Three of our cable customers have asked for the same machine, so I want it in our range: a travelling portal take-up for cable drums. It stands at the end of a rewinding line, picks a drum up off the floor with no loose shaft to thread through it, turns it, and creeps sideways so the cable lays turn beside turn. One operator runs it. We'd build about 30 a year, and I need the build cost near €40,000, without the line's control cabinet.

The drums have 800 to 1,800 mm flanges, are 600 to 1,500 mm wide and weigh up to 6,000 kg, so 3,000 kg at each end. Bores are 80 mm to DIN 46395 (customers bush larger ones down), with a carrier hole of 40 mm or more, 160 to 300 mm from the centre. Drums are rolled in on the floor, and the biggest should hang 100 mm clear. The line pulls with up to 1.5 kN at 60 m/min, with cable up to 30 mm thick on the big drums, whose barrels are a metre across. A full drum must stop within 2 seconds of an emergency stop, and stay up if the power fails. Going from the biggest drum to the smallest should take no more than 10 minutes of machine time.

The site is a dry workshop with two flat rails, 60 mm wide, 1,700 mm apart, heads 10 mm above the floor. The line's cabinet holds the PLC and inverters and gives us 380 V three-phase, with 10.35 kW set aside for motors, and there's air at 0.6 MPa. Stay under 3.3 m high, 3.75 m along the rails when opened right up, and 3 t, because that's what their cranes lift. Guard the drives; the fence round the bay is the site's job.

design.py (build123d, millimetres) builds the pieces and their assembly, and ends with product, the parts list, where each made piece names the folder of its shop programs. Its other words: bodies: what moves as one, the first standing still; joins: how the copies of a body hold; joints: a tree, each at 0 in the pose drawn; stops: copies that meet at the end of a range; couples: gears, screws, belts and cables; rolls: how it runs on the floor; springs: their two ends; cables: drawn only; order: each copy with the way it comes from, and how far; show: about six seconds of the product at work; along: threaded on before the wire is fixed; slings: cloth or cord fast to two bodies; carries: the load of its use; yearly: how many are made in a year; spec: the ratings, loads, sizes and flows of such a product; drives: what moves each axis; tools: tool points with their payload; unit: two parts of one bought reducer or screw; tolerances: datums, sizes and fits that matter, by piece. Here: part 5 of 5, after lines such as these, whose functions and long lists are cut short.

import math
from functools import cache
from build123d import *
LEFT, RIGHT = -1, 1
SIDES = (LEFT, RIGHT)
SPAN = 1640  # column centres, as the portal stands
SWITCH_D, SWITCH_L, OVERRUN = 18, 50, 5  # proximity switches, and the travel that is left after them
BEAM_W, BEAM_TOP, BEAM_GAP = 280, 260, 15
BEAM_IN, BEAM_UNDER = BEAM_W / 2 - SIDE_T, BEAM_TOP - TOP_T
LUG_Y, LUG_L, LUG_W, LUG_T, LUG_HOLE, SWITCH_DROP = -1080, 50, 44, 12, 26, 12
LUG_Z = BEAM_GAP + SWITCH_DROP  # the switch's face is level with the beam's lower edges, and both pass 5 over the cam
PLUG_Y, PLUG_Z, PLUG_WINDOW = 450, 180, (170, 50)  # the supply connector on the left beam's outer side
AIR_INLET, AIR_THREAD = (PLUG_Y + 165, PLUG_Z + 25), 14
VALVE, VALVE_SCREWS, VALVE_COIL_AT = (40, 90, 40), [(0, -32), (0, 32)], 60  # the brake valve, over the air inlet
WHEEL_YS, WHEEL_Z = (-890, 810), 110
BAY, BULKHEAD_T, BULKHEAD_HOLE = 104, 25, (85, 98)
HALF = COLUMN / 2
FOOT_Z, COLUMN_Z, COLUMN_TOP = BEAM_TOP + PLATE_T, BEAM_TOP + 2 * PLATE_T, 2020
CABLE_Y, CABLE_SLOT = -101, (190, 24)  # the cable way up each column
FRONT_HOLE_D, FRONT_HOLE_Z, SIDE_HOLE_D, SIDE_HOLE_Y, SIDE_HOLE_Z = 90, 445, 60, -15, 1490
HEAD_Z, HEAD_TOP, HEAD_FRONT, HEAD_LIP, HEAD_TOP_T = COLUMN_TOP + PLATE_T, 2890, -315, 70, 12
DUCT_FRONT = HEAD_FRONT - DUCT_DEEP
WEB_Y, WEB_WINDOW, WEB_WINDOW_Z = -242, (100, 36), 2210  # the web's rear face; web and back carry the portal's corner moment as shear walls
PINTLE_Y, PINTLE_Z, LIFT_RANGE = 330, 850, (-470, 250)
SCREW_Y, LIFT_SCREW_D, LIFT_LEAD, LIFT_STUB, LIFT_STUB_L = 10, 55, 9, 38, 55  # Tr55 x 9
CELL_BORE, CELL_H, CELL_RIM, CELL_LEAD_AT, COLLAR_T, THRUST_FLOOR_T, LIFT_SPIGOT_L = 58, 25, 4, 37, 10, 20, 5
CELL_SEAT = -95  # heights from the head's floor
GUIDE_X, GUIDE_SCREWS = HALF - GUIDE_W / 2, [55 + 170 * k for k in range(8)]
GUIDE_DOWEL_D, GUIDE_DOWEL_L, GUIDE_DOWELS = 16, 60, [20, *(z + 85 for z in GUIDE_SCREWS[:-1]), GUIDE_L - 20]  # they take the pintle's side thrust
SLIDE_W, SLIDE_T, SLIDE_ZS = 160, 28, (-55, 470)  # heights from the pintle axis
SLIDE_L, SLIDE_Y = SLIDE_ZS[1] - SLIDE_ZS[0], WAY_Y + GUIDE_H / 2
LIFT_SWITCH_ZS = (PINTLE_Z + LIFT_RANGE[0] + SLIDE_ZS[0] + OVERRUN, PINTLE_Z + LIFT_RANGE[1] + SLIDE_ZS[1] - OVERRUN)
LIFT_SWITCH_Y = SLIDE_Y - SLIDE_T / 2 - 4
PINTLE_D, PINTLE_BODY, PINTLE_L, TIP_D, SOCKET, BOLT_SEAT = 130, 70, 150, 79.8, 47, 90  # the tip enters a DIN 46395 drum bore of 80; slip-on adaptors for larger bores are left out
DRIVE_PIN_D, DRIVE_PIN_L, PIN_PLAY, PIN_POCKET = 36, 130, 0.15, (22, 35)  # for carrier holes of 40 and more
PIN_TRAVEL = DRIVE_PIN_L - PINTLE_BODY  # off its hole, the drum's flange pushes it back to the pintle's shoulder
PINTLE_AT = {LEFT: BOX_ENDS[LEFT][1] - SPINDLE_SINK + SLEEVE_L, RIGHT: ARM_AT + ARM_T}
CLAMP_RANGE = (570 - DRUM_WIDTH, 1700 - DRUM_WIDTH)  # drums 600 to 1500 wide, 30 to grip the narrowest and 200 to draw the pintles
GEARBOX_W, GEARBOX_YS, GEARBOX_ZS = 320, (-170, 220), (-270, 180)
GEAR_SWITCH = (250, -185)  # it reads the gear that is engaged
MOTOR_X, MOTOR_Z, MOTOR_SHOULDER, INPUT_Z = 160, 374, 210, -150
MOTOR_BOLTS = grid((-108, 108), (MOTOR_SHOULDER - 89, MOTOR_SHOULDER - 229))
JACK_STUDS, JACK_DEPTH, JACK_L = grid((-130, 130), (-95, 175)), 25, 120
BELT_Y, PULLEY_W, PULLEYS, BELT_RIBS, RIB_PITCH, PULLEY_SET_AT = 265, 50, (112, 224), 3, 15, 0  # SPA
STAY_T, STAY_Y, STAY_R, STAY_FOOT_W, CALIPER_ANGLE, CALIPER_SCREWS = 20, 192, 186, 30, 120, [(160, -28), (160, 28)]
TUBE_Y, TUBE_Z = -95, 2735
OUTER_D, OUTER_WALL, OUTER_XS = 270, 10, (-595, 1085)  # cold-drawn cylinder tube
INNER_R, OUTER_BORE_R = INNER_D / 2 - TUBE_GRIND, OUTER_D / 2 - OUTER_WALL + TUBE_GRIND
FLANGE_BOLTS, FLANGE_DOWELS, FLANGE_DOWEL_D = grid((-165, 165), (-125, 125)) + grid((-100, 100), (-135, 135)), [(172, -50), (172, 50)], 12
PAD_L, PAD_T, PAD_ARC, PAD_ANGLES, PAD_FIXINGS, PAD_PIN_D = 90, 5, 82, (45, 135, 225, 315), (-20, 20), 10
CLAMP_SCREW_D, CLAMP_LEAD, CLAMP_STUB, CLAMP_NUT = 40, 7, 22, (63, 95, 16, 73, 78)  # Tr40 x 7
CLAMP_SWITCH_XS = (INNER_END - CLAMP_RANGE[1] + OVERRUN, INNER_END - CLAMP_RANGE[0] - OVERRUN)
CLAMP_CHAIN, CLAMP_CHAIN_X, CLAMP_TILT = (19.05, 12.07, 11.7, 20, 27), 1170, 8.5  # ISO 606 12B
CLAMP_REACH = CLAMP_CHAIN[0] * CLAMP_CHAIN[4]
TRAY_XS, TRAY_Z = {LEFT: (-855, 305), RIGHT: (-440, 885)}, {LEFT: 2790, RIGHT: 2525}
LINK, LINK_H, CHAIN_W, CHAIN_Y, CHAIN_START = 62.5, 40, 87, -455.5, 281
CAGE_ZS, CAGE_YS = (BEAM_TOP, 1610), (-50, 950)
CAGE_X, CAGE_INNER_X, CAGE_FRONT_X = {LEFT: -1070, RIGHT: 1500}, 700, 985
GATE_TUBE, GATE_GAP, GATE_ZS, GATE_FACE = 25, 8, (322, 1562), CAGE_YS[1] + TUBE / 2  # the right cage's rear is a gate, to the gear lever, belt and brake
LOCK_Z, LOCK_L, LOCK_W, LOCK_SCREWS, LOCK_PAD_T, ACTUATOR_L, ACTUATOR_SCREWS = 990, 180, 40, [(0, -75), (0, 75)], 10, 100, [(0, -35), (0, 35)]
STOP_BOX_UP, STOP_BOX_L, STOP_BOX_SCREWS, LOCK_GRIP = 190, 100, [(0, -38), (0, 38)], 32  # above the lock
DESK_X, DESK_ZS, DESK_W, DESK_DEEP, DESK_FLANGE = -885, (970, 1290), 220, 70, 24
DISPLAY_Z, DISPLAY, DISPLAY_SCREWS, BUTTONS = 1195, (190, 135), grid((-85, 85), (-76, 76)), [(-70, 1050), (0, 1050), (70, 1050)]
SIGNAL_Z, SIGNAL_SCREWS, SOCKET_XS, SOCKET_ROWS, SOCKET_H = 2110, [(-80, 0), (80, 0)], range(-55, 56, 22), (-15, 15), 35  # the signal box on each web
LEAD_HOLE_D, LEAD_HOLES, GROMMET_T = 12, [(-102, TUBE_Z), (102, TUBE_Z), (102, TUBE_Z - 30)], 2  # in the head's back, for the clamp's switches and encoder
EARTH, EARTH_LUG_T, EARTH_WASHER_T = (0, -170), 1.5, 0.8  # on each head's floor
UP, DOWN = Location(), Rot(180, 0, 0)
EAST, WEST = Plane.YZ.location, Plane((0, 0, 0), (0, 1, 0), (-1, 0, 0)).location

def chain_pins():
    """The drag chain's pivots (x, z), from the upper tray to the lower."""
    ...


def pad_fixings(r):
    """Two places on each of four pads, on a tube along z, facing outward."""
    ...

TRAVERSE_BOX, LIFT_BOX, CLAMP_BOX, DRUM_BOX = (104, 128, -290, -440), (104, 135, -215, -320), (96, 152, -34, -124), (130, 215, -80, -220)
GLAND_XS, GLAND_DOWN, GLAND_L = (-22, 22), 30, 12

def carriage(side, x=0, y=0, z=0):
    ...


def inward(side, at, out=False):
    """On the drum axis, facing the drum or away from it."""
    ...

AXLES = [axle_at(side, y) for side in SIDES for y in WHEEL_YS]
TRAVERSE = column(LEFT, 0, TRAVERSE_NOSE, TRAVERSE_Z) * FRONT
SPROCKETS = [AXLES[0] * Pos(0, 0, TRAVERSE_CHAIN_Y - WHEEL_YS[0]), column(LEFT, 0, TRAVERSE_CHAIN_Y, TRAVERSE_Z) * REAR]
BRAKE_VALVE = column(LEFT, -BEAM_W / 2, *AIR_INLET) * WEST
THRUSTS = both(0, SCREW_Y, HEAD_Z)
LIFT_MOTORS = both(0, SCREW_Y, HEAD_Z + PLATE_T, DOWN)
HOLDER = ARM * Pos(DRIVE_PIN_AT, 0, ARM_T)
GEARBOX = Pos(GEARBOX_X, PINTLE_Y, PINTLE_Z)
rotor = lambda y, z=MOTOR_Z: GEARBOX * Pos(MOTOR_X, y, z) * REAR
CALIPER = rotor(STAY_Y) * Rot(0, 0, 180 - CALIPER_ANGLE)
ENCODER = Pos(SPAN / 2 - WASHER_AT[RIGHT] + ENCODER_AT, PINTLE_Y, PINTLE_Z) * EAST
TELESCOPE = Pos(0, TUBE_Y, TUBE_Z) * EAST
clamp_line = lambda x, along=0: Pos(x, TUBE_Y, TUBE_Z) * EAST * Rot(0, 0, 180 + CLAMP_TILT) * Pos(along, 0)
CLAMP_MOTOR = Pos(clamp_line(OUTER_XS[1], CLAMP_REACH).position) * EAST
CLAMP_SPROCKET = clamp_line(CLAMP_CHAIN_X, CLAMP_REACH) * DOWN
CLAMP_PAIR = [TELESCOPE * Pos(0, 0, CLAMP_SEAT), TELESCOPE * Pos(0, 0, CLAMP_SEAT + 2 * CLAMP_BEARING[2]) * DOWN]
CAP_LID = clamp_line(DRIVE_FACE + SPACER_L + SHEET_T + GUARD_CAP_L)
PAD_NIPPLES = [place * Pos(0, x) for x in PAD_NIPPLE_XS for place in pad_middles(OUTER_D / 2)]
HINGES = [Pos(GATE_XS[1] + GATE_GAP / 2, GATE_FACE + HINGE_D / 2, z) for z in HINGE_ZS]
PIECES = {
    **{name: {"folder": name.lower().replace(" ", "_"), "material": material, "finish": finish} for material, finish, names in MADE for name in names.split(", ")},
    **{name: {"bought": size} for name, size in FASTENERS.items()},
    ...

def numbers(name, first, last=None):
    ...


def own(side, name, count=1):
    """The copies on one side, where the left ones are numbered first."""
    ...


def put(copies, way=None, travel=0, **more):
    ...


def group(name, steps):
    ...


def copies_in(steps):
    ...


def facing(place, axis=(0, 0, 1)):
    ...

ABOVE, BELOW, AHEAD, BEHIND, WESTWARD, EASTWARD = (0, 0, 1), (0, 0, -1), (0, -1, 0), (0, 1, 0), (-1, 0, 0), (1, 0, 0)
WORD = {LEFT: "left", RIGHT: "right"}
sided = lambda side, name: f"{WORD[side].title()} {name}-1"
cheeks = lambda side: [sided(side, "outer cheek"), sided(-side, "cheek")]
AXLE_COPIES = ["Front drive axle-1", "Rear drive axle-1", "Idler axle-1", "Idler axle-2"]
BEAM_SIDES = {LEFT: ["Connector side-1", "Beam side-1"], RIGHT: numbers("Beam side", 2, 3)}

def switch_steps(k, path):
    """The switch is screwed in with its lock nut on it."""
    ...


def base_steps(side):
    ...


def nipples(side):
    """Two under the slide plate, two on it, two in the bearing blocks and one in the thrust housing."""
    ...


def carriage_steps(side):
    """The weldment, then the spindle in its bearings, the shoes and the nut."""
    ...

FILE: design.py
def column_steps(side):
    """The weldment, then guides, carriage, screw and lift drive. The screw gets its bearings and its lock nut on the bench."""
    lid_screws, first = own(side, "Lid screw", 16), 2 if side == LEFT else 5
    guide_screws, seat_bolts, keys, out = own(side, "Guide screw", 16), own(side, "Seat bolt", 4), own(side, "Coupling key", 2), (side, 0, 0)
    screw = [put(own(side, "Lift screw")), put(own(side, "Thrust bearing lower") + own(side, "Thrust bearing upper"), ABOVE, 150), put(own(side, "Thrust collar"), ABOVE, 120),
             put(own(side, "Lift bearing inner") + own(side, "Lift bearing outer"), ABOVE, 110), put(own(side, "Lift lock nut"), ABOVE, 90), put(keys[0], EASTWARD, 10), put(keys[1], WESTWARD, 10)]
    covered = [bolt for bolt, z in zip(guide_screws, GUIDE_SCREWS * 2) if SLIDE_ZS[0] < COLUMN_Z + z - PINTLE_Z < SLIDE_ZS[1]]
    run_down = {copy: [0, 0, LIFT_RANGE[0]] for copy in copies_in(carriage_steps(side))}  # the carriage is let down its guides to reach these
    return [put(sided(side, "column shell")), put(own(side, "Column strip", 2), BEHIND, 10), put(own(side, "Column back"), BEHIND, 10), put(own(side, "Foot plate"), BELOW, 10), put(own(side, "Head floor"), ABOVE, 10),
            put(own(side, "Motor seat"), ABOVE, 10), put(cheeks(side), ABOVE, 30), put(own(side, "Head back"), BEHIND, 30), put(own(side, "Head web"), ABOVE, 860),
            put(sided(side, "duct"), AHEAD, 10), put(own(side, "Head top"), ABOVE, 10), put(own(side, "Lifting lug", 2), ABOVE, 10), put(own(side, "Tube seat"), out, 10), put(own(side, "Tray bracket", 2), AHEAD, 10),
            put("Upper tray-1" if side == LEFT else "Lower tray-1", AHEAD, 140), *[put("Chain rest-1", ABOVE, 70)] * (side == RIGHT),
            put(own(side, "Foot bush"), BELOW, 30), *switch_steps(first, path=[[0, -40, 0], [0, 0, 400], [0, 200, 0]]), *switch_steps(first + 1, path=[[0, -40, 0], [0, 0, -400], [0, 200, 0]]),
            put(own(side, "Way strip", 2), BEHIND, 120), put(own(side, "Guide strip", 2), BEHIND, 120), put(own(side, "Guide dowel", 2 * len(GUIDE_DOWELS)), BEHIND, 80),
            group(f"{WORD[side]} carriage", carriage_steps(side)), put(f"@{WORD[side]} carriage", BEHIND, 300), put(own(side, "Keeper", 2), ABOVE, 1350),
            put([bolt for bolt in guide_screws if bolt not in covered], BEHIND, 110), put(covered, BEHIND, 110, aside=run_down),
            put(own(side, "Thrust housing"), ABOVE, 1000), put(own(side, "Housing screw", 4), ABOVE, 900), put(nipples(side)[6], BEHIND, 80), put(own(side, "Load cell"), ABOVE, 1000),
            group(f"{WORD[side]} lift screw", screw), put(f"@{WORD[side]} lift screw", ABOVE, 2700), put(own(side, "Thrust sleeve"), ABOVE, 900),
            *[put(own(side, name), path=[[0, 0, 100], [side * 200, 0, 0]]) for name in ("Earth lug", "Earth washer", "Earth screw")],
            *[put(copies, path=[[0, 50, 0], [0, 0, 60], [side * 250, 0, 0]]) for copies in (own(side, "Signal box"), own(side, "Signal box screw", 2))],
            put(own(side, "Lift gearmotor") + own(side, "Lift output"), path=[[0, 0, 54], [0, 300, 0]]),
            put(seat_bolts[:2], path=[[0, 0, 60], [0, -90, 0], [side * 250, 0, 0]]), put(seat_bolts[2:], path=[[0, 0, 60], [0, 100, 0]]),
            *([put("Front grommet-1", AHEAD, 20)] if side == LEFT else [put("Side grommet-1", EASTWARD, 20), put(numbers("Lead grommet", 1, 3), BEHIND, 30)]),
            put(own(side, "Hatch"), BEHIND, 10), put(lid_screws[:6], BEHIND, 20), put(own(side, "Lid"), ABOVE, 10), put(lid_screws[6:10], ABOVE, 20),
            put(own(side, "Side hatch"), out, 10), put(lid_screws[10:], out, 20)]


def radial(name, places, travel):
    return [put(f"{name}-{k + 1}", facing(TELESCOPE * place), travel) for k, place in enumerate(places)]


def half_steps(side):
    word, out = WORD[side], (side, 0, 0)
    steps = [group(f"{word} base", base_steps(side)), put(f"@{word} base"), group(f"{word} column", column_steps(side)), put(f"@{word} column", ABOVE, 50),
             put(own(side, "Foot dowel", 2), ABOVE, 50), *[put(own(side, "Foot bolt", 8)[k:k + 4], path=[[0, 0, 50], [0, y, 0]]) for k, y in ((0, -250), (4, 400))]]
    if side == LEFT:
        tube = [put("Inner tube-1"), put("Inner flange-1", out, 10), put("Nut plate-1", EASTWARD, 40), put("Tube key-1", ABOVE, 10),
                *radial("Piston pad", [Rot(0, 0, a) * EAST for a in PAD_ANGLES], 30), *radial("Pad screw", pad_fixings(INNER_R), 25)]
    else:
        tube = [put("Outer tube-1"), put("Outer flange-1", out, 130), put("Clamp plate-1", out, 10), put("Motor shelf-1", BELOW, 20)]
    return steps + [group(f"{word} tube", tube), put(f"@{word} tube", out, 1800),
                    *[put(bolt, path=[[side * 42, 0, 0], [0, 3 * y, 0] if abs(y) > abs(z) else [0, 0, 3 * side * z]]) for bolt, (y, z) in zip(own(side, "Flange bolt", 8), FLANGE_BOLTS)],
                    put(own(side, "Flange dowel", 2), out, 45)]


def cage_sleeves(side):
    """Two in the tie post, then two in the sill."""
    return own(side, "Bolt sleeve", 2) + (numbers("Bolt sleeve", 5, 6) if side == LEFT else numbers("Bolt sleeve", 7, 8))


def cage_steps(side):
    posts = ["Tie post-1", "Post-1", "Post-2"] if side == LEFT else ["Post-3", "Post-4", "Post-5", "Tie post-2"]
    steps = [put(posts[0]), put(own(side, "Side rail", 2), BEHIND, 10), put(own(side, "Side mesh"), (side, 0, 0), 40), put(posts[1], BEHIND, 10)]
    if side == LEFT:
        steps += [put(["Left sill-1", *numbers("Left rear rail", 1, 2)], EASTWARD, 10), put(posts[2], EASTWARD, 10), put(["Left rear mesh-1", "Desk panel-1"], BEHIND, 40),
                  group("desk box", [put("Desk box-1"), put("Desk top-1", ABOVE, 10), put("Desk bottom-1", BELOW, 10), put("Cable gland-1", BELOW, 15),
                                     put("Gland nut-1", path=[[0, 0, 10], [0, 60, 0]])]), put(numbers("Post plug", 1, 3), ABOVE, 20),
                  put(["Display-1", "Joystick-1", "Jog switch-1", "Emergency stop-1"], BEHIND, 70), put(numbers("Display screw", 1, 4), AHEAD, 15), put("@desk box", AHEAD, 60), put(numbers("Desk screw", 1, 4), BEHIND, 20), put(numbers("Desk nut", 1, 4), AHEAD, 20)]
    else:
        steps += [put(["Right sill-1", "Right rear rail-1", *numbers("Front rail", 1, 2)], WESTWARD, 10), put(posts[2:], WESTWARD, 10), put("Lock pad-1", BEHIND, 10),
                  put("Front mesh-1", AHEAD, 40), put(numbers("Post plug", 4, 7), ABOVE, 20)]
    tie, sleeves = "Long tie" if side == LEFT else "Short tie", cage_sleeves(side)
    steps += [put(sleeves[:2], (side, 0, 0), 50), put(sleeves[2:], ABOVE, 50)]
    return [group(f"{WORD[side]} cage", steps), put(f"@{WORD[side]} cage", (side, 0, 0), 750), put(own(side, "Sill bolt", 2), path=[[0, 0, 60], [0, -150, 0], [0, 0, 1400]]),
            put(numbers(tie, 1, 2), AHEAD, 110), put(numbers(tie + " bolt", 1, 2), path=[[side * 170, 0, 0], [0, 130, 0], [0, 0, 1250 * (side == RIGHT) + 10]])]


TRAVERSE_STEPS = [
    put(numbers("Hand hole cover", 1, 2), ABOVE, 10), put(numbers("Beam cover screw", 4, 7), ABOVE, 20),
    put(numbers("Drive shim", 1, 2), ABOVE, 10), put(["Traverse gearmotor-1", "Traverse output-1"], ABOVE, 50), put(numbers("Drive bolt", 1, 4), ABOVE, 55), put("Traverse limiter-1", AHEAD, 90), put("Set screw-4", ABOVE, 25),
    put("Traverse chain-1", in_place="threaded"), group("hood", [put("Hood band-1"), put("Hood front-1", AHEAD, 10), put("Hood back-1", BEHIND, 10)]), put("@hood", ABOVE, 320),
    put(numbers("Hood screw", 1, 4), ABOVE, 20), put("Beam apron-1", ABOVE, 260), put(numbers("Beam cover screw", 1, 3), ABOVE, 20), put("Connector-1", WESTWARD, 20), put(numbers("Connector screw", 1, 4), WESTWARD, 25),
    put("Brake valve-1", WESTWARD, 30), put(numbers("Valve screw", 1, 2), WESTWARD, 55), put("Air coupling-1", WESTWARD, 30)]
SCREW_STEPS = [
    group("clamp screw", [put("Clamp screw-1"), put("Clamp nut-1", WESTWARD, 900), put("Stop washer-1", WESTWARD, 10), put("Stop bolt-1", WESTWARD, 40), put("Grease nipple-15", BEHIND, 10)]),
    put("@clamp screw", EASTWARD, 900), put(numbers("Clamp nut screw", 1, 4), EASTWARD, 45)]
CLAMP_STEPS = [
    put("Clamp housing-1", EASTWARD, 190), *[put([f"Clamp cone-{k}", f"Clamp cup-{k}"], EASTWARD, 170) for k in (1, 2)], put(["Clamp lock nut-1", "Clamp shim-1"], EASTWARD, 140), put("Clamp cover-1", EASTWARD, 140),
    put(numbers("Clamp cover screw", 1, 4), EASTWARD, 50), put(["Clamp gearmotor-1", "Clamp output-1"], WESTWARD, 130), put(numbers("Large washer", 1, 4), EASTWARD, 10),
    put(numbers("Clamp motor bolt", 1, 4), EASTWARD, 45),
    put(["Torque limiter-1", "Clamp sprocket-1"], EASTWARD, 110), put("Set screw-5", facing(clamp_line(0), (0, 1, 0)), 25), put("Set screw-6", facing(CLAMP_SPROCKET, (0, 1, 0)), 25),
    put("Clamp chain-1", in_place="threaded"), put(numbers("Guard spacer", 3, 4), EASTWARD, 30), put("Encoder magnet-1", EASTWARD, 20),
    group("clamp guard", [put("Clamp guard band-1"), put("Clamp guard face-1", EASTWARD, 10), put("Guard cap ring-1", EASTWARD, 10), put("Guard cap lid-1", EASTWARD, 10),
                          put("Clamp encoder-1", WESTWARD, 200), put(numbers("Clamp encoder screw", 1, 2), EASTWARD, 15)]),
    put("@clamp guard", EASTWARD, 150), put(numbers("Guard screw", 3, 4), EASTWARD, 130), *switch_steps(7, path=[[0, 150, 0]]), *switch_steps(8, path=[[0, 150, 0]])]
DRUM_STEPS = [
    put("Encoder washer-1", EASTWARD, 20), put(numbers("Encoder washer screw", 1, 4), EASTWARD, 45), put(["Encoder-1", "Encoder hub-1"], EASTWARD, 80), put("Tether screw-1", EASTWARD, 20), put("Encoder set screw-1", ABOVE, 15),
    put(numbers("Jack stud", 1, 4), ABOVE, 40), put(numbers("Jack nut", 1, 4), ABOVE, 70), group("motor plate", [put("Motor plate-1"), put("Caliper stay-1", ABOVE, 10)]),
    put("@motor plate", ABOVE, 50), put(["Drum motor-1", "Drum rotor-1"], path=[[0, 0, 8], [0, -STAY_T - 20, 0], [0, 0, 500]]),
    *[put(f"Motor bolt-{k + 1}", path=[[0, 0, 26], [x / 2, 0, 0], [0, -500, 0]]) for k, (x, _) in enumerate(MOTOR_BOLTS)],
    *[put(f"Jack nut-{k + 5}", path=[[0, 0, 36], [0, -15, 0], [x / 4, 0, 0], [0, 0, 500]]) for k, (x, _) in enumerate(JACK_STUDS)],
    group("disc guard", [put("Disc guard face-1"), put("Disc guard band-1", BEHIND, 10)]), put("@disc guard", BEHIND, 100), put(numbers("Disc guard screw", 1, 3), BEHIND, 50),
    put("Brake disc-1", BEHIND, 100), put("Set screw-7", facing(CALIPER, (1, 0, 0)), 120), put("Caliper-1", facing(CALIPER, (1, 0, 0)), 60), put(numbers("Caliper screw", 1, 2), AHEAD, 36),
    put("Belt guard back-1", BEHIND, 70), put(numbers("Guard back screw", 1, 3), BEHIND, 20), put(["Motor pulley-1", "Gearbox pulley-1"], BEHIND, 70),
    put("Set screw-8", facing(CALIPER, (1, 0, 0)), 100), put("Set screw-9", ABOVE, 100), put("Belt-1", in_place="wound"), put(numbers("Guard spacer", 1, 2), BEHIND, 110),
    group("belt guard", [put("Belt guard band-1"), put("Belt guard face-1", BEHIND, 10)]), put("@belt guard", BEHIND, 100), put(numbers("Guard screw", 1, 2), BEHIND, 130)]
MOUTH_STEPS = [put(f"Mouth pad-{k + 1}", path=[[-PAD_L - 4, 0, 0], [200 * v for v in facing(TELESCOPE * Rot(0, 0, a) * EAST)]]) for k, a in enumerate(PAD_ANGLES)] + radial("Pad pin", pad_fixings(INNER_R), 25)
MOUTH_STEPS += [*radial("Flush nipple", PAD_NIPPLES, 15), put("Port plug-1", BEHIND, 15)]
GATE_FRAME = [put("Gate stile-1"), put("Gate rail-1", BELOW, 30), put("Gate stile-2", EASTWARD, 30), put("Gate rail-2", ABOVE, 30), put("Right rear mesh-1", BEHIND, 30), put("Handle pad-1", BEHIND, 10),
              *[put([f"Gate hinge-{k}", f"Post hinge-{k}"], BEHIND, 20) for k in (1, 2)]]
GATE_STEPS = [group("gate", GATE_FRAME), put("@gate", BEHIND, 60), put(["Guard lock-1", "Gate stop button-1"], BEHIND, 20), put(numbers("Lock screw", 1, 4), BEHIND, 55),
              put("Lock actuator-1", BEHIND, 50), put(numbers("Lock screw", 5, 6), BEHIND, 65)]
ORDER = [*half_steps(LEFT), *TRAVERSE_STEPS, *SCREW_STEPS, group("right half", half_steps(RIGHT)), put("@right half", EASTWARD, 1900), *MOUTH_STEPS, *CLAMP_STEPS, *DRUM_STEPS,
         put("Drag chain-1", in_place="threaded"), put(numbers("Chain screw", 1, 4), ABOVE, 25), put(numbers("Chain nut", 1, 2), BELOW, 20), *cage_steps(LEFT), *cage_steps(RIGHT), *GATE_STEPS]


# ---------------------------------------------------------------- what moves as one, and what holds it together
def wheel_set(k):
    return [f"Wheel-{k}", AXLE_COPIES[k - 1], f"Wheel key-{k}", *numbers("Wheel bearing inner", 2 * k - 1, 2 * k)]


def spindle_set(side):
    return ["Idle spindle-1" if side == LEFT else "Drive spindle-1", *own(side, "Spindle cone", 2), sided(side, "cone spacer"), *own(side, "Seal sleeve", 2), *own(side, "Pintle"), *own(side, "Pintle bolt")]


TURNING = {
    "driven wheels": [*wheel_set(1), *wheel_set(2), *numbers("Stub key", 1, 3), *numbers("Coupling hub", 1, 2), *numbers("Line flange", 1, 2), "Line shaft-1", *numbers("Coupling bolt", 1, 8),
                      "Traverse sprocket-1", *numbers("Set screw", 1, 3)],
    "traverse output": ["Traverse output-1", "Traverse limiter-1", "Set screw-4"],
    "front idler": wheel_set(3), "rear idler": wheel_set(4),
    "clamp screw": ["Clamp screw-1", "Stop washer-1", "Stop bolt-1", *numbers("Clamp cone", 1, 2), "Clamp lock nut-1", "Torque limiter-1", "Set screw-5", "Encoder magnet-1"],
    "clamp output": ["Clamp output-1", "Clamp sprocket-1", "Set screw-6"],
    **{f"{WORD[side]} screw": [own(side, name)[0] for name in ("Lift screw", "Lift bearing inner", "Thrust bearing upper", "Thrust collar", "Lift lock nut", "Lift output")] + own(side, "Coupling key", 2)
       for side in SIDES},
    "idle pintle": [*spindle_set(LEFT), "End washer-1", "End bolt-1"],
    "drive pintle": [*spindle_set(RIGHT), "Drive plate-1", *numbers("Plate key", 1, 2), "Pin holder-1", "Pin spring-1", "Drive pin washer-1", "Holder nut-1", "Gear key-1", "Gearbox output-1", "Encoder washer-1",
                     *numbers("Encoder washer screw", 1, 4), "Encoder hub-1", "Encoder set screw-1"],
    "drive pin": ["Drive pin-1", "Drive pin bolt-1"],
    "gate": [*numbers("Gate stile", 1, 2), *numbers("Gate rail", 1, 2), "Right rear mesh-1", *numbers("Gate hinge", 1, 2), "Handle pad-1", "Lock actuator-1", *numbers("Lock screw", 5, 6)],
    "gearbox input": ["Gearbox input-1", "Gearbox pulley-1", "Set screw-9"],
    "drum rotor": ["Drum rotor-1", "Brake disc-1", "Motor pulley-1", *numbers("Set screw", 7, 8)]}


def rest_of(steps, *bodies):
    taken = {copy for body in (*TURNING.values(), *bodies) for copy in body}
    return [copy for copy in copies_in(steps) if copy not in taken]


CARRIAGES = {"left carriage": rest_of(carriage_steps(LEFT)), "right carriage": rest_of(carriage_steps(RIGHT) + DRUM_STEPS)}
RIGHT_FRAME = rest_of(half_steps(RIGHT) + MOUTH_STEPS + CLAMP_STEPS + cage_steps(RIGHT) + GATE_STEPS, CARRIAGES["right carriage"]) + numbers("Chain screw", 3, 4)
BODIES = {"left frame": rest_of(ORDER, RIGHT_FRAME, *CARRIAGES.values()), "right frame": RIGHT_FRAME, **CARRIAGES, **TURNING}


def joined(how, firsts, seconds):
    return [[a, b, how] for a in firsts for b in seconds]


def side_joins(side):
    """MAG welds, made before painting; the bores of bulkheads, bearing blocks, foot plates and outer tube, and the seats of the ways, are finished after welding."""
    one = lambda name, count=1: own(side, name, count)
    top, shell, walls, box = [sided(side, "beam top")], [sided(side, "column shell")], one("Head back") + one("Head web") + [sided(side, "duct")], [sided(side, "spindle box")]
    tray, posts = ["Upper tray-1" if side == LEFT else "Lower tray-1"], ["Tie post-1", "Post-1", "Post-2"] if side == LEFT else numbers("Post", 3, 5)
    welds = [(top, BEAM_SIDES[side] + one("Column pad")), (top + BEAM_SIDES[side], one("Bulkhead", 4) + one("Diaphragm", 2)), ([BEAM_SIDES[side][side > 0]], one("Switch lug")),
             (shell + one("Column back"), one("Foot plate") + one("Head floor")), (shell + one("Column back"), one("Column strip", 2)), (one("Head floor"), one("Motor seat")),
             (cheeks(side) + walls, one("Head floor") + one("Head top")), (cheeks(side), walls), (cheeks(side)[:1], one("Tube seat")), (one("Head top"), one("Lifting lug", 2)),
             (one("Tray bracket", 2), [sided(side, "duct")] + tray), (box, one("Bearing block", 2) + one("Carriage plate")), (one("Carriage plate"), one("Gusset", 2) + one("Neck")),
             (box, one("Gusset", 2)[side < 0:]), (one("Slide plate"), one("Neck") + one("Tongue") + one("Tongue rib", 2) + one("Stop block", 2)), (one("Tongue"), one("Tongue rib", 2) + one("Stop block", 2)[:1]),
             (posts[:2], one("Side rail", 2)), (one("Side mesh"), one("Side rail", 2)), (one("Tie post"), cage_sleeves(side)[:2]), ([sided(side, "sill")], cage_sleeves(side)[2:])]
    return [*(join for a, b in welds for join in joined("weld", a, b)), *joined("press", one("Foot plate"), one("Foot bush") + one("Foot dowel", 2)),
            *joined("press", one("Tube seat"), one("Flange dowel", 2)), *joined("press", one("Lift screw"), one("Lift bearing inner")),
            *joined("press", one("Column back"), one("Guide dowel", 2 * len(GUIDE_DOWELS))), *joined("press", spindle_set(side)[:1], one("Spindle cone", 2))]


WELDS = [
    ("Left beam top-1", "Drive pad-1"), ("Line shaft-1", "Line flange-1", "Line flange-2"), ("Hood band-1", "Hood front-1", "Hood back-1"), ("Lower tray-1", "Chain rest-1"),
    ("Bearing block-1", "Gusset-1"), ("Bearing block-3", "Gearbox plate-1"), ("Motor plate-1", "Caliper stay-1"), ("Belt guard band-1", "Belt guard face-1"),
    ("Inner tube-1", "Inner flange-1", "Nut plate-1", "Tube key-1"), ("Outer tube-1", "Outer flange-1", "Clamp plate-1"), ("Clamp plate-1", "Motor shelf-1"),
    ("Clamp guard face-1", "Clamp guard band-1", "Guard cap ring-1"), ("Guard cap ring-1", "Guard cap lid-1"), ("Desk box-1", "Desk top-1", "Desk bottom-1"),
    *[(upright, "Left sill-1", "Left rear rail-1", "Left rear rail-2") for upright in ("Post-1", "Post-2")], ("Left rear mesh-1", "Left sill-1", "Left rear rail-1"),
    ("Desk panel-1", "Left rear rail-1", "Left rear rail-2"), *[(upright, "Right sill-1", "Right rear rail-1") for upright in ("Post-4", "Post-5")],
    *[(part, "Gate rail-1", "Gate rail-2") for part in ("Gate stile-1", "Gate stile-2", "Right rear mesh-1")], ("Gate stile-1", "Handle pad-1"), ("Post-5", "Lock pad-1"),
    ("Gate stile-2", "Gate hinge-1", "Gate hinge-2"), ("Post-4", "Post hinge-1", "Post hinge-2"), ("Disc guard face-1", "Disc guard band-1"),
    *[(upright, "Front rail-1", "Front rail-2") for upright in ("Post-3", "Tie post-2", "Front mesh-1")]]
JOINS = [
    *side_joins(LEFT), *side_joins(RIGHT), *(join for first, *others in WELDS for join in joined("weld", [first], others)),
    *(join for k, shaft in enumerate(AXLE_COPIES) for join in joined("press", [shaft], numbers("Wheel bearing inner", 2 * k + 1, 2 * k + 2))),
    *([f"Seal cap-{k}", f"Lip seal-{k}", "press"] for k in range(1, 5)), *joined("press", ["Outer tube-1"], numbers("Pad pin", 1, 8)),
    *([upright, f"Post plug-{k + 1}", "press"] for k, upright in enumerate(["Tie post-1", *numbers("Post", 1, 5), "Tie post-2"])),
    ["Left column shell-1", "Front grommet-1", "press"], ["Right column shell-1", "Side grommet-1", "press"], *joined("press", ["Head back-2"], numbers("Lead grommet", 1, 3)),
    ["Outer tube-1", "Port plug-1", "press"], *joined("press", ["Gearbox plate-1"], numbers("Gear bush", 1, 6)),
    *joined("clamp", ["Desk panel-1"], ["Joystick-1", "Jog switch-1", "Emergency stop-1"])]  # by their own panel clamps, which are not drawn


# ---------------------------------------------------------------- axes
def hinge(name, parent, moves, place):
    return {"name": name, "type": "hinge", "on": parent, "moves": moves, "at": list(place.position), "axis": list(facing(place))}


JOINTS = [
    hinge("traverse", "left frame", "driven wheels", AXLES[0]),
    hinge("traverse output", "left frame", "traverse output", SPROCKETS[1]),
    {"name": "clamp", "type": "slide", "on": "left frame", "moves": "right frame", "at": [0, TUBE_Y, TUBE_Z], "axis": [1, 0, 0], "range": list(CLAMP_RANGE)},
    hinge("clamp screw", "right frame", "clamp screw", CLAMP_PAIR[0]),
    hinge("clamp output", "right frame", "clamp output", clamp_line(CLAMP_CHAIN_X, CLAMP_REACH)),
    hinge("front idler", "right frame", "front idler", AXLES[2]),
    hinge("rear idler", "right frame", "rear idler", AXLES[3] * DOWN),
    *({"name": f"{WORD[side]} lift", "type": "slide", "on": f"{WORD[side]} frame", "moves": f"{WORD[side]} carriage", "at": list(carriage(side, 0, SLIDE_Y).position), "axis": [0, 0, 1],
       "range": list(LIFT_RANGE)} for side in SIDES),
    *(hinge(f"{WORD[side]} screw", f"{WORD[side]} frame", f"{WORD[side]} screw", place) for side, place in zip(SIDES, THRUSTS)),
    hinge("idle pintle", "left carriage", "idle pintle", inward(LEFT, 0)),
    hinge("drum", "right carriage", "drive pintle", inward(RIGHT, 0, True)),
    hinge("gearbox input", "right carriage", "gearbox input", rotor(BELT_Y, INPUT_Z)),
    hinge("drum rotor", "right carriage", "drum rotor", rotor(BELT_Y)),
    {"name": "drive pin", "type": "slide", "on": "drive pintle", "moves": "drive pin", "at": list(HOLDER.position), "axis": list(facing(HOLDER)), "range": [-PIN_TRAVEL, 0]},
    {**hinge("gate", "right frame", "gate", HINGES[0] * DOWN), "range": [0, 180], "holds_by": "hand"}]


# ---------------------------------------------------------------- cables
# The cable ties along each run, and the edge strips in the slots and windows, are left out
def lead(d, finish, *stretches):
    """stretches: a body and the corners of the cable's way on it; each corner is rounded to 3.3 diameters."""
    corners = [(body, Vector(*point)) for body, *points in stretches for point in points]
    ways = [(b - a).normalized() for (_, a), (_, b) in zip(corners, corners[1:])]
    through = [(*corners[0], ways[0])]
    for (body, corner), before, after in zip(corners[1:], ways, ways[1:]):
        cut = 3.3 * d * math.tan(math.radians(before.get_angle(after)) / 2)
        through += [(body, corner - before * cut, before), (body, corner + after * cut, after)] if cut > 0.2 * d else [(body, corner, (before + after).normalized())]
    return {"d": d, "finish": finish, "through": [[body, [round(v, 2) for v in point], [round(v, 4) for v in way]] for body, point, way in through + [(*corners[-1], ways[-1])]]}


POWER, SIGNAL, AIR, PE = "black rubber", "dark grey plastic", "blue plastic", "green plastic"  # the earth leads are green and yellow
LX, RX = -SPAN / 2, SPAN / 2
RISER_Y, JOG_Z, SOCKET_Y = HEAD_FRONT + 22, WEB_WINDOW_Z, WEB_Y + SOCKET_H - 2
LOWER_ROW, UPPER_ROW = (SIGNAL_Z + z for z in SOCKET_ROWS)
# In the drag chain: diameter, finish, place across it, and place (from the duct, above the floor) in the lower tray's return lane
CROSSING = {"drum": (11, POWER, -30, 13.5, 37), "right lift": (10, POWER, -17, 25, 37), "clamp": (9, POWER, -5, 37, 21), "right signals": (9, SIGNAL, 6.5, 27.5, 21),
            "encoder": (7, SIGNAL, 17, 18.5, 21), "air": (6, AIR, 26, 11, 21), "earth": (4, PE, 33.5, 34, 37)}


def from_connector(u, air=False):
    """Through the left beam to the foot of the column's cable way, u from its centre."""
    x, y, z = (LX - BEAM_IN + 5, *AIR_INLET) if air else (LX - BEAM_W / 2 - 53, PLUG_Y + 0.9 * u, PLUG_Z)
    return [(x, y, z), (LX + u, y, z), (LX + u, CABLE_Y, z)]


def to_socket(side, u, socket, row=LOWER_ROW, y=CABLE_Y):
    """From a riser, u from the column's centre, into a socket of the signal box."""
    x = side * SPAN / 2
    return [(x + u, y, row), *[(x + SOCKET_XS[socket], SOCKET_Y + 26, row)] * (u != SOCKET_XS[socket]), (x + SOCKET_XS[socket], SOCKET_Y, row)]


def to_earth(x):
    return [(x + EARTH[0] + out, EARTH[1], HEAD_Z + 3) for out in (54, 21)]


def across(name, onward, *carriage_way):
    """Up the left column and its duct, along the upper tray, through the drag chain, and back along the lower tray."""
    d, finish, u, back, up = CROSSING[name]
    pins = [(x, CHAIN_Y + u, z) for x, z in chain_pins()]
    lane, turn = (DUCT_FRONT - back, TRAY_Z[RIGHT] + up), pins[-1][0] - 110 + u
    v = 0.85 * u + 2  # they lie closer in the columns
    left = [*from_connector(v, finish == AIR), (LX + v, CABLE_Y, JOG_Z), (LX + v, RISER_Y, JOG_Z), (LX + v, RISER_Y, pins[0][2]), (LX + v, *pins[0][1:]), *pins[2:12]]
    right = [pins[15], pins[19], (turn, *pins[-1][1:]), (turn, *lane), *onward(RX + v, *lane)]
    return lead(d, finish, ("left frame", *left), ("right frame", *right), *[("right carriage", *carriage_way)] * bool(carriage_way))


def into_head(x, y, z):
    """From the lower tray down the right duct, to the window in the web."""
    return [(x, y, z), (x, RISER_Y, z), (x, RISER_Y, JOG_Z)]


def out_of_column(x, dy, dz, reach, wall=65):
    """Down the right column, and out by its side hole to the top of a hanging loop."""
    y, z = SIDE_HOLE_Y + dy, SIDE_HOLE_Z + dz
    return [(x, CABLE_Y, z + 260), (RX + wall, y, z + 110), (RX + wall, y, z), (reach, y, z)]


def down_to_carriage(*place):
    return lambda x, *lane: [*into_head(x, *lane), (x, CABLE_Y, JOG_Z), *out_of_column(x, *place)]

def switch_leads(side):
    x, body = side * SPAN / 2, f"{WORD[side]} frame"
    lug, hole, tail = x + side * (BEAM_IN - LUG_HOLE), (x + side * BULKHEAD_HOLE[0], WHEEL_Z + BULKHEAD_HOLE[1]), LIFT_SWITCH_Y - SWITCH_L
    leads = [lead(5, SIGNAL, (body, (lug, LUG_Y, LUG_Z - SWITCH_DROP + SWITCH_L), (lug, LUG_Y, 110), (hole[0], LUG_Y, hole[1]), (hole[0], CABLE_Y, hole[1]), *to_socket(side, hole[0] - x, 0 if side == LEFT else 5)))]
    for z, u, socket in zip(LIFT_SWITCH_ZS, (-82 * side, -72 * side), (5, 4) if side == LEFT else (0, 1)):
        leads.append(lead(5, SIGNAL, (body, (x, tail, z), (x, tail - 22, z), (x + u, tail - 22, z), (x + u, CABLE_Y, z), *to_socket(side, u, socket))))
    return leads


def load_cell_lead(side):
    x, y, z, u = side * SPAN / 2, SCREW_Y - CELL_LEAD_AT, HEAD_Z + CELL_SEAT, -62 * side
    return lead(5, SIGNAL, (f"{WORD[side]} frame", (x, y, z - 10), (x, y, z - 55), (x + u, y, z - 55), (x + u, CABLE_Y, z - 55), *to_socket(side, u, 3 if side == LEFT else 2)))


def clamp_lead(k, start, socket, behind, ahead, level):
    """Through the right head's back, down behind the tube, and along the cheek to the signal box."""
    x, z = LEAD_HOLES[k]
    return lead(5, SIGNAL, ("right frame", *start, (RX + x, HALF + 22, z), (RX + x, behind, z), (RX + x, behind, level), (RX + x, ahead, level), *to_socket(RIGHT, x, socket, UPPER_ROW, ahead)))


def into_gland(motor, box, k):
    """The last straight of a lead, into a gland of the motor's terminal box."""
    return [(motor * Pos(GLAND_XS[k], box[1] - GLAND_DOWN, box[3] - out)).position for out in (GLAND_L + 45, GLAND_L - 4)]


def traverse_lead(d, finish, u):
    end = into_gland(TRAVERSE, TRAVERSE_BOX, u > 0)
    return lead(d, finish, ("left frame", *from_connector(u), (LX + u, CABLE_Y + 2, FRONT_HOLE_Z), (LX + u, -HALF - 70, FRONT_HOLE_Z), (LX + u, -HALF - 70, end[0].Z), *end))


def lift_encoder_lead(side, k, socket):
    end, u = into_gland(LIFT_MOTORS[side > 0], LIFT_BOX, k), SOCKET_XS[socket]
    return lead(7, SIGNAL, (f"{WORD[side]} frame", *end[::-1], (side * SPAN / 2 + u, -170, end[0].Z), *to_socket(side, u, socket, UPPER_ROW, -170)))


LEFT_LIFT_END, RIGHT_LIFT_END = (into_gland(motor, LIFT_BOX, k) for k, motor in enumerate(LIFT_MOTORS))
CLAMP_END, DRUM_END = into_gland(CLAMP_MOTOR, CLAMP_BOX, 1), into_gland(rotor(MOTOR_SHOULDER), DRUM_BOX, 1)
AIR_END = [(CALIPER * Pos(r, 0, 20)).position for r in (320, 273)]
LOOP_X, LOOP_Z, LOW_LOOP_Z = RX + HALF + 85, PINTLE_Z + 180, PINTLE_Z - 150  # the hanging loops are long enough for the lowest lift
TRAY_END = TRAY_XS[RIGHT][1] - 10
DESK_WIRES = [(DESK_X - x, CAGE_YS[1] - DESK_DEEP / 2, z) for x, z in BUTTONS[::-1]]
ALONG_TUBE, SWITCH_TAIL = (TUBE_Y + OUTER_D / 2, TUBE_Z + 40), TUBE_Y + OUTER_BORE_R + 0.3 + SWITCH_L
GEAR_SWITCH_END = (GEARBOX * Pos(GEAR_SWITCH[0], GEARBOX_YS[0] - 23, GEAR_SWITCH[1])).position
GEAR_LOOP_Z = GEAR_SWITCH_END.Z - 130
LOCK_Y, BEAM_WAY = GATE_FACE + LOCK_PAD_T + LOCK_W / 2, (RX - BULKHEAD_HOLE[0], WHEEL_Z + BULKHEAD_HOLE[1])
VALVE_PLUG = (BRAKE_VALVE * Pos(-13, VALVE_COIL_AT, VALVE[2] / 2)).position
CABLES = [
    traverse_lead(10, POWER, -37), traverse_lead(7, SIGNAL, 38),
    lead(10, POWER, ("left frame", *from_connector(-60), (LX - 60, CABLE_Y, JOG_Z), (LX - 92, CABLE_Y, JOG_Z + 90), (LX - 92, CABLE_Y, LEFT_LIFT_END[0].Z), *LEFT_LIFT_END)),
    lead(9, SIGNAL, ("left frame", *from_connector(-72), *to_socket(LEFT, -72, 0, UPPER_ROW))),
    lead(4, PE, ("left frame", *from_connector(54), (LX + 54, CABLE_Y, HEAD_Z + 32), (LX + 54, EARTH[1], HEAD_Z + 32), *to_earth(LX))),
    across("earth", lambda x, y, z: [*into_head(x, y, z), (x, -215, JOG_Z), (RX + 100, -215, JOG_Z), (RX + 100, -215, HEAD_Z + 3), *to_earth(RX)]),
    across("drum", down_to_carriage(16, 0, LOOP_X), (LOOP_X, SIDE_HOLE_Y + 16, LOOP_Z + 20), (LOOP_X, 80, LOOP_Z + 20), (LOOP_X, 80, DRUM_END[0].Z), *DRUM_END),
    across("air", down_to_carriage(-8, -4, LOOP_X - 20), (LOOP_X - 20, SIDE_HOLE_Y - 8, LOOP_Z), (LOOP_X - 20, 80, LOOP_Z), (LOOP_X - 20, 80, AIR_END[0].Z), *AIR_END),
    across("encoder", down_to_carriage(4, -4, LOOP_X + 20), (LOOP_X + 20, SIDE_HOLE_Y + 4, LOW_LOOP_Z), (LOOP_X + 20, 130, LOW_LOOP_Z), (ENCODER.position.X + 15, 130, PINTLE_Z),
           (ENCODER.position.X + 15, PINTLE_Y - 27, PINTLE_Z)),
    across("right lift", lambda x, y, z: [*into_head(x, y, z), (x, -195, JOG_Z), (x, -195, RIGHT_LIFT_END[0].Z), *RIGHT_LIFT_END]),
    across("right signals", lambda x, y, z: [*into_head(x, y, z), (x, -140, JOG_Z), *to_socket(RIGHT, SOCKET_XS[2], 2, UPPER_ROW, -140)]),
    across("clamp", lambda x, y, z: [(TRAY_END, y, z), (TRAY_END, y, z + 80), (CLAMP_END[0].X, y, CLAMP_END[0].Z), *CLAMP_END]),
    *switch_leads(LEFT), *switch_leads(RIGHT),
    load_cell_lead(LEFT), load_cell_lead(RIGHT), lift_encoder_lead(LEFT, 1, 5), lift_encoder_lead(RIGHT, 0, 1),
    clamp_lead(0, [(CLAMP_SWITCH_XS[0], SWITCH_TAIL, TUBE_Z), (CLAMP_SWITCH_XS[0], 105, TUBE_Z), (CLAMP_SWITCH_XS[0] + 50, 105, TUBE_Z), (CLAMP_SWITCH_XS[0] + 120, *ALONG_TUBE),
                   (RX - 230, *ALONG_TUBE), (RX - 150, HALF + 22, TUBE_Z)], 0, 60, -150, JOG_Z + 90),
    clamp_lead(1, [(CLAMP_SWITCH_XS[1], SWITCH_TAIL, TUBE_Z), (CLAMP_SWITCH_XS[1], HALF + 22, TUBE_Z)], 5, 60, -155, JOG_Z + 90),
    clamp_lead(2, [*[(CAP_LID * Pos(0, 0, out)).position for out in (12, 40)], (CAP_LID.position.X + 40, HALF + 22, LEAD_HOLES[2][1])], 4, 85, -125, JOG_Z + 70),
    lead(5, SIGNAL, ("right frame", *to_socket(RIGHT, 46, 3, UPPER_ROW)[::-1], *out_of_column(RX + 46, -8, 12, LOOP_X + 40, 85)),
         ("right carriage", (LOOP_X + 40, SIDE_HOLE_Y - 8, GEAR_LOOP_Z), (LOOP_X + 40, 80, GEAR_LOOP_Z), (LOOP_X + 40, 80, GEAR_SWITCH_END.Z), (GEAR_SWITCH_END.X, 80, GEAR_SWITCH_END.Z), GEAR_SWITCH_END)),
    lead(6, SIGNAL, ("right frame", (CAGE_INNER_X, LOCK_Y, LOCK_Z - LOCK_L / 2 + 2), (CAGE_INNER_X, LOCK_Y, 300), (BEAM_WAY[0], LOCK_Y, BEAM_WAY[1]), (BEAM_WAY[0], 60, BEAM_WAY[1]),
                     (RX + 74, -50, BEAM_WAY[1]), (RX + 74, CABLE_Y, BEAM_WAY[1]), *to_socket(RIGHT, 74, 4))),
    lead(6, SIGNAL, ("right frame", (CAGE_INNER_X, LOCK_Y, LOCK_Z + LOCK_L / 2 - 2), (CAGE_INNER_X, LOCK_Y, LOCK_Z + STOP_BOX_UP - STOP_BOX_L / 2 + 2))),
    lead(5, SIGNAL, ("left frame", VALVE_PLUG, (VALVE_PLUG.X, PLUG_Y + 93, VALVE_PLUG.Z))),
    lead(8, SIGNAL, ("left frame", (LX - 175, PLUG_Y + 70, PLUG_Z + 38), (LX - 175, PLUG_Y + 70, 290), (LX - 175, DESK_WIRES[0][1] - 30, 290), (*DESK_WIRES[0][:2], 400), (*DESK_WIRES[0][:2], DESK_WIRES[0][2] - 9))),
    *[lead(4, SIGNAL, ("left frame", (a[0] + 9, *a[1:]), (b[0] - 9, *b[1:]))) for a, b in zip(DESK_WIRES, DESK_WIRES[1:])],
    lead(4, SIGNAL, ("left frame", (DESK_X, CAGE_YS[1] - 25, BUTTONS[1][1] + 9), (DESK_X, CAGE_YS[1] - 25, DISPLAY_Z - DISPLAY[1] / 2 + 2)))]

GEARBOX_RATIO = 30  # the gear lever is drawn fixed in the middle one of its three gears
PAYLOAD = 3000  # kg on each pintle
product = {
    "name": "Portal take-up 1800 for cable drums",
    "yearly": 30,
    "pieces": PIECES,
    "bodies": BODIES,
    "joins": JOINS,
    "tolerances": {"together": [["Tube seat", "Inner flange"], ["Tube seat", "Outer flange"], ["Foot plate", "Column pad"]]},
    "joints": JOINTS,
    "stops": [{"joint": "clamp", "at": CLAMP_RANGE[0], "between": ["Clamp screw-1", "Clamp nut-1"]},
              {"joint": "clamp", "at": CLAMP_RANGE[1], "between": ["Stop washer-1", "Clamp nut-1"]},
              *({"joint": f"{WORD[side]} lift", "at": at, "between": [copy, own(side, "Column back")[0]]}
                for side in SIDES for at, copy in zip(LIFT_RANGE, own(side, "Stop block", 2))),
              {"joint": "drive pin", "at": -PIN_TRAVEL, "between": ["Drive pin-1", "Pin holder-1"]},
              {"joint": "drive pin", "at": 0, "between": ["Drive pin bolt-1", "Pin holder-1"]},
              {"joint": "gate", "at": 0, "between": ["Lock actuator-1", "Guard lock-1"]},
              {"joint": "gate", "at": 180, "between": ["Gate hinge-1", "Post hinge-1"]}],
    "springs": [{"copy": "Pin spring-1", "from": ["drive pintle", list((HOLDER * Pos(0, 0, -PIN_TRAVEL)).position)], "to": ["drive pin", list((HOLDER * Pos(0, 0, PIN_POCKET[1])).position)]}],
    "couples": [{"follows": "traverse output", "drive": "traverse", "between": ["Traverse limiter-1", "Traverse sprocket-1"], "belt": "Traverse chain-1"},
                {"follows": "clamp screw", "drive": "clamp", "ratio": 360 / CLAMP_LEAD, "between": ["Clamp screw-1", "Clamp nut-1"], "unit": True},
                {"follows": "clamp output", "drive": "clamp screw", "between": ["Clamp sprocket-1", "Torque limiter-1"], "belt": "Clamp chain-1"},
                *({"follows": f"{WORD[side]} screw", "drive": f"{WORD[side]} lift", "ratio": -360 / LIFT_LEAD, "between": own(side, "Lift screw") + own(side, "Lift nut"), "unit": True} for side in SIDES),
                {"follows": "gearbox input", "drive": "drum", "ratio": GEARBOX_RATIO, "between": ["Gearbox input-1", "Gearbox output-1"], "unit": True},
                {"follows": "drum rotor", "drive": "gearbox input", "between": ["Motor pulley-1", "Gearbox pulley-1"], "belt": "Belt-1"}],
    # Traverse: the reducer's rating, and the limiter's setting as its peak; 1.4 rpm on the 206 tread is 15 mm/s. Drum: 36.5 Nm x 2 x 30 x 0.9.
    # Clamp: 35 Nm at the limiter on Tr40 x 7, 29% efficient. All three screws lock themselves.
    # Lifts: 9.9 Nm x 43 x 0.9 on Tr55 x 9, 26% efficient, and 125% of that at the inverter's torque limit; the full drum asks 51 kN of the right one, with the shoes' friction at 0.15.
    "drives": [{"joint": "traverse", "by": ["Traverse gearmotor-1", "Traverse output-1"], "rated": 500, "peak": 750, "speed": 8.4, "brake": True},
               {"joint": "clamp", "by": ["Clamp gearmotor-1", "Clamp output-1"], "rated": 9000, "peak": 9000, "speed": 6.6},
               *({"joint": f"{WORD[side]} lift", "by": own(side, "Lift gearmotor") + own(side, "Lift output"), "rated": 69000, "peak": 86000, "speed": 5, "brake": True} for side in SIDES),
               {"joint": "drum", "by": ["Drum motor-1", "Drum rotor-1"], "rated": 1950, "peak": 2900, "speed": 144, "brake": True}],
    "tools": [{"on": own(side, "Pintle")[0], "at": list(inward(side, PINTLE_AT[side] + PINTLE_BODY + 20).position), "payload_kg": PAYLOAD} for side in SIDES],
    "rolls": {"along": [1, 0, 0], "wheels": [["traverse", "Wheel-1", "Wheel-2"], ["front idler", "Wheel-3"], ["rear idler", "Wheel-4"]]},
    "carries": [{"on": ["Pintle-1", "Pintle-2"], "newtons": 2 * PAYLOAD * 9.81}],
    "slings": [["Drag chain-1", "left frame", "right frame"]],
    # The line's cabinet holds isolator, breakers, a safety PLC, inverters and contactors; all its leads end at Connector-1.
    # Rails: 380 V 3~ 50 Hz with PE, 25 A, from the isolator; 24 V DC from the cabinet's supply, fused at 2 A a feed; air 0.6 MPa from the works, at Air coupling-1.
    # Each motor has its own breaker (drum 20 A, lifts 6 A, the others 4 A), and a PE core and a thermal protector's pair in its cable. Each frame has an earth lead, 4 mm2, d 4, on its own screw.
    # Drum motor, 11.5 A, 17 A peak: 7.5 kW inverter with braking resistor; 4 x 2.5 + 2 x 0.5 mm2, d 11, by the drag chain and the hanging loop.
    # Drum brake: Brake valve-1, 24 V 3 W, on a safe output, and its pressure switch on an input; 5 x 0.5 mm2, d 5, from the connector. Without current it vents, and the springs close the caliper.
    # Its hose, d 6, goes the drum motor's way to the caliper's quick-exhaust valve. Drum encoder: PLC counter; 6 x 0.25 mm2 screened, d 7, the same way.
    # Traverse motor, 2.8 A, and its brake: 1.5 kW inverter and its brake relay; 9 x 0.75 mm2, d 10. Its encoder: that inverter; d 7.
    # Each lift motor, 3.6 A, 4.5 A peak, and its brake: 2.2 kW inverter and its brake relay; 9 x 0.75 mm2, d 10, the right one by the drag chain.
    # Clamp motor, 2.3 A, 12 A starting: reversing contactors and overload relay; 7 x 0.75 mm2, d 9, by the drag chain.
    # Each head's signal box has 24 V and the safe field bus from the PLC, d 9. On it are its lift's encoder, d 7, and its load cell and proximity switches (24 V 10 mA), d 5;
    # on the right one also the clamp encoder and the gear switch, d 5, and the guard lock (0.35 A) with the gate's stop button, d 6.
    # Display, joystick, jog switch and both channels of the desk's emergency stop: PLC; 14 x 0.34 mm2, d 8.
    # Gripped: the clamp encoder stands, while its motor runs, 5 to 25 mm under the width that is set for the drum, for the portal springs. Until then the lifts stop at 2 kN over their tare, and the drum motor only jogs.
    # Hanging: a load cell reads 2 kN over its tare, or, with a drum gripped, a lift stands above the height at which it was gripped. The clamp is then blocked.
    # Lowering stops when a cell falls to its tare with a drum, or goes slack without one, so that the screws never jack the portal, and raising stops at 62 kN. With a drum the lifts run level within 1 mm, and both stop at 2 mm.
    # A shift of 2 mm between a lift's encoder and its lower switch shows a worn nut, and blocks that lift.
    # The drum runs only in an engaged gear, with the gate locked, and at 80 m/min of cable or less: 15 rpm when it is full. Motor and drum speeds that differ (a slipping belt) stop it.
    # In the 15:1 gear it runs only with a drum of 3000 kg or less: the two load cells together, over their tare, as the mean of a reading while it rises and one while it sinks 10 mm, so that the shoes' friction cancels.
    # The desk only jogs it; line speed is started from outside the site's fence, with the fence's gate interlocked.
    # Either stop button brakes the drum by inverter and caliper together, a full one in 1.5 s, and stops the other axes; STO and the contactors drop after that (stop category 1).
    "cables": CABLES,
    "order": ORDER,
    "show": [{"move": {"clamp": 150, "left lift": -300, "right lift": -300}, "seconds": 1.5},
             {"move": {"clamp": -200}, "seconds": 1},
             {"move": {"left lift": 150, "right lift": 150}, "seconds": 1},
             {"move": {"drum": 720, "idle pintle": 720, "roll": 500}, "seconds": 2, "steady": True},
             {"move": {"drum": 1440, "idle pintle": 1440, "roll": 0}, "seconds": 2, "steady": True}],
    "spec": {"grams": 2690000, "volts": 380, "watts": 10350},
}
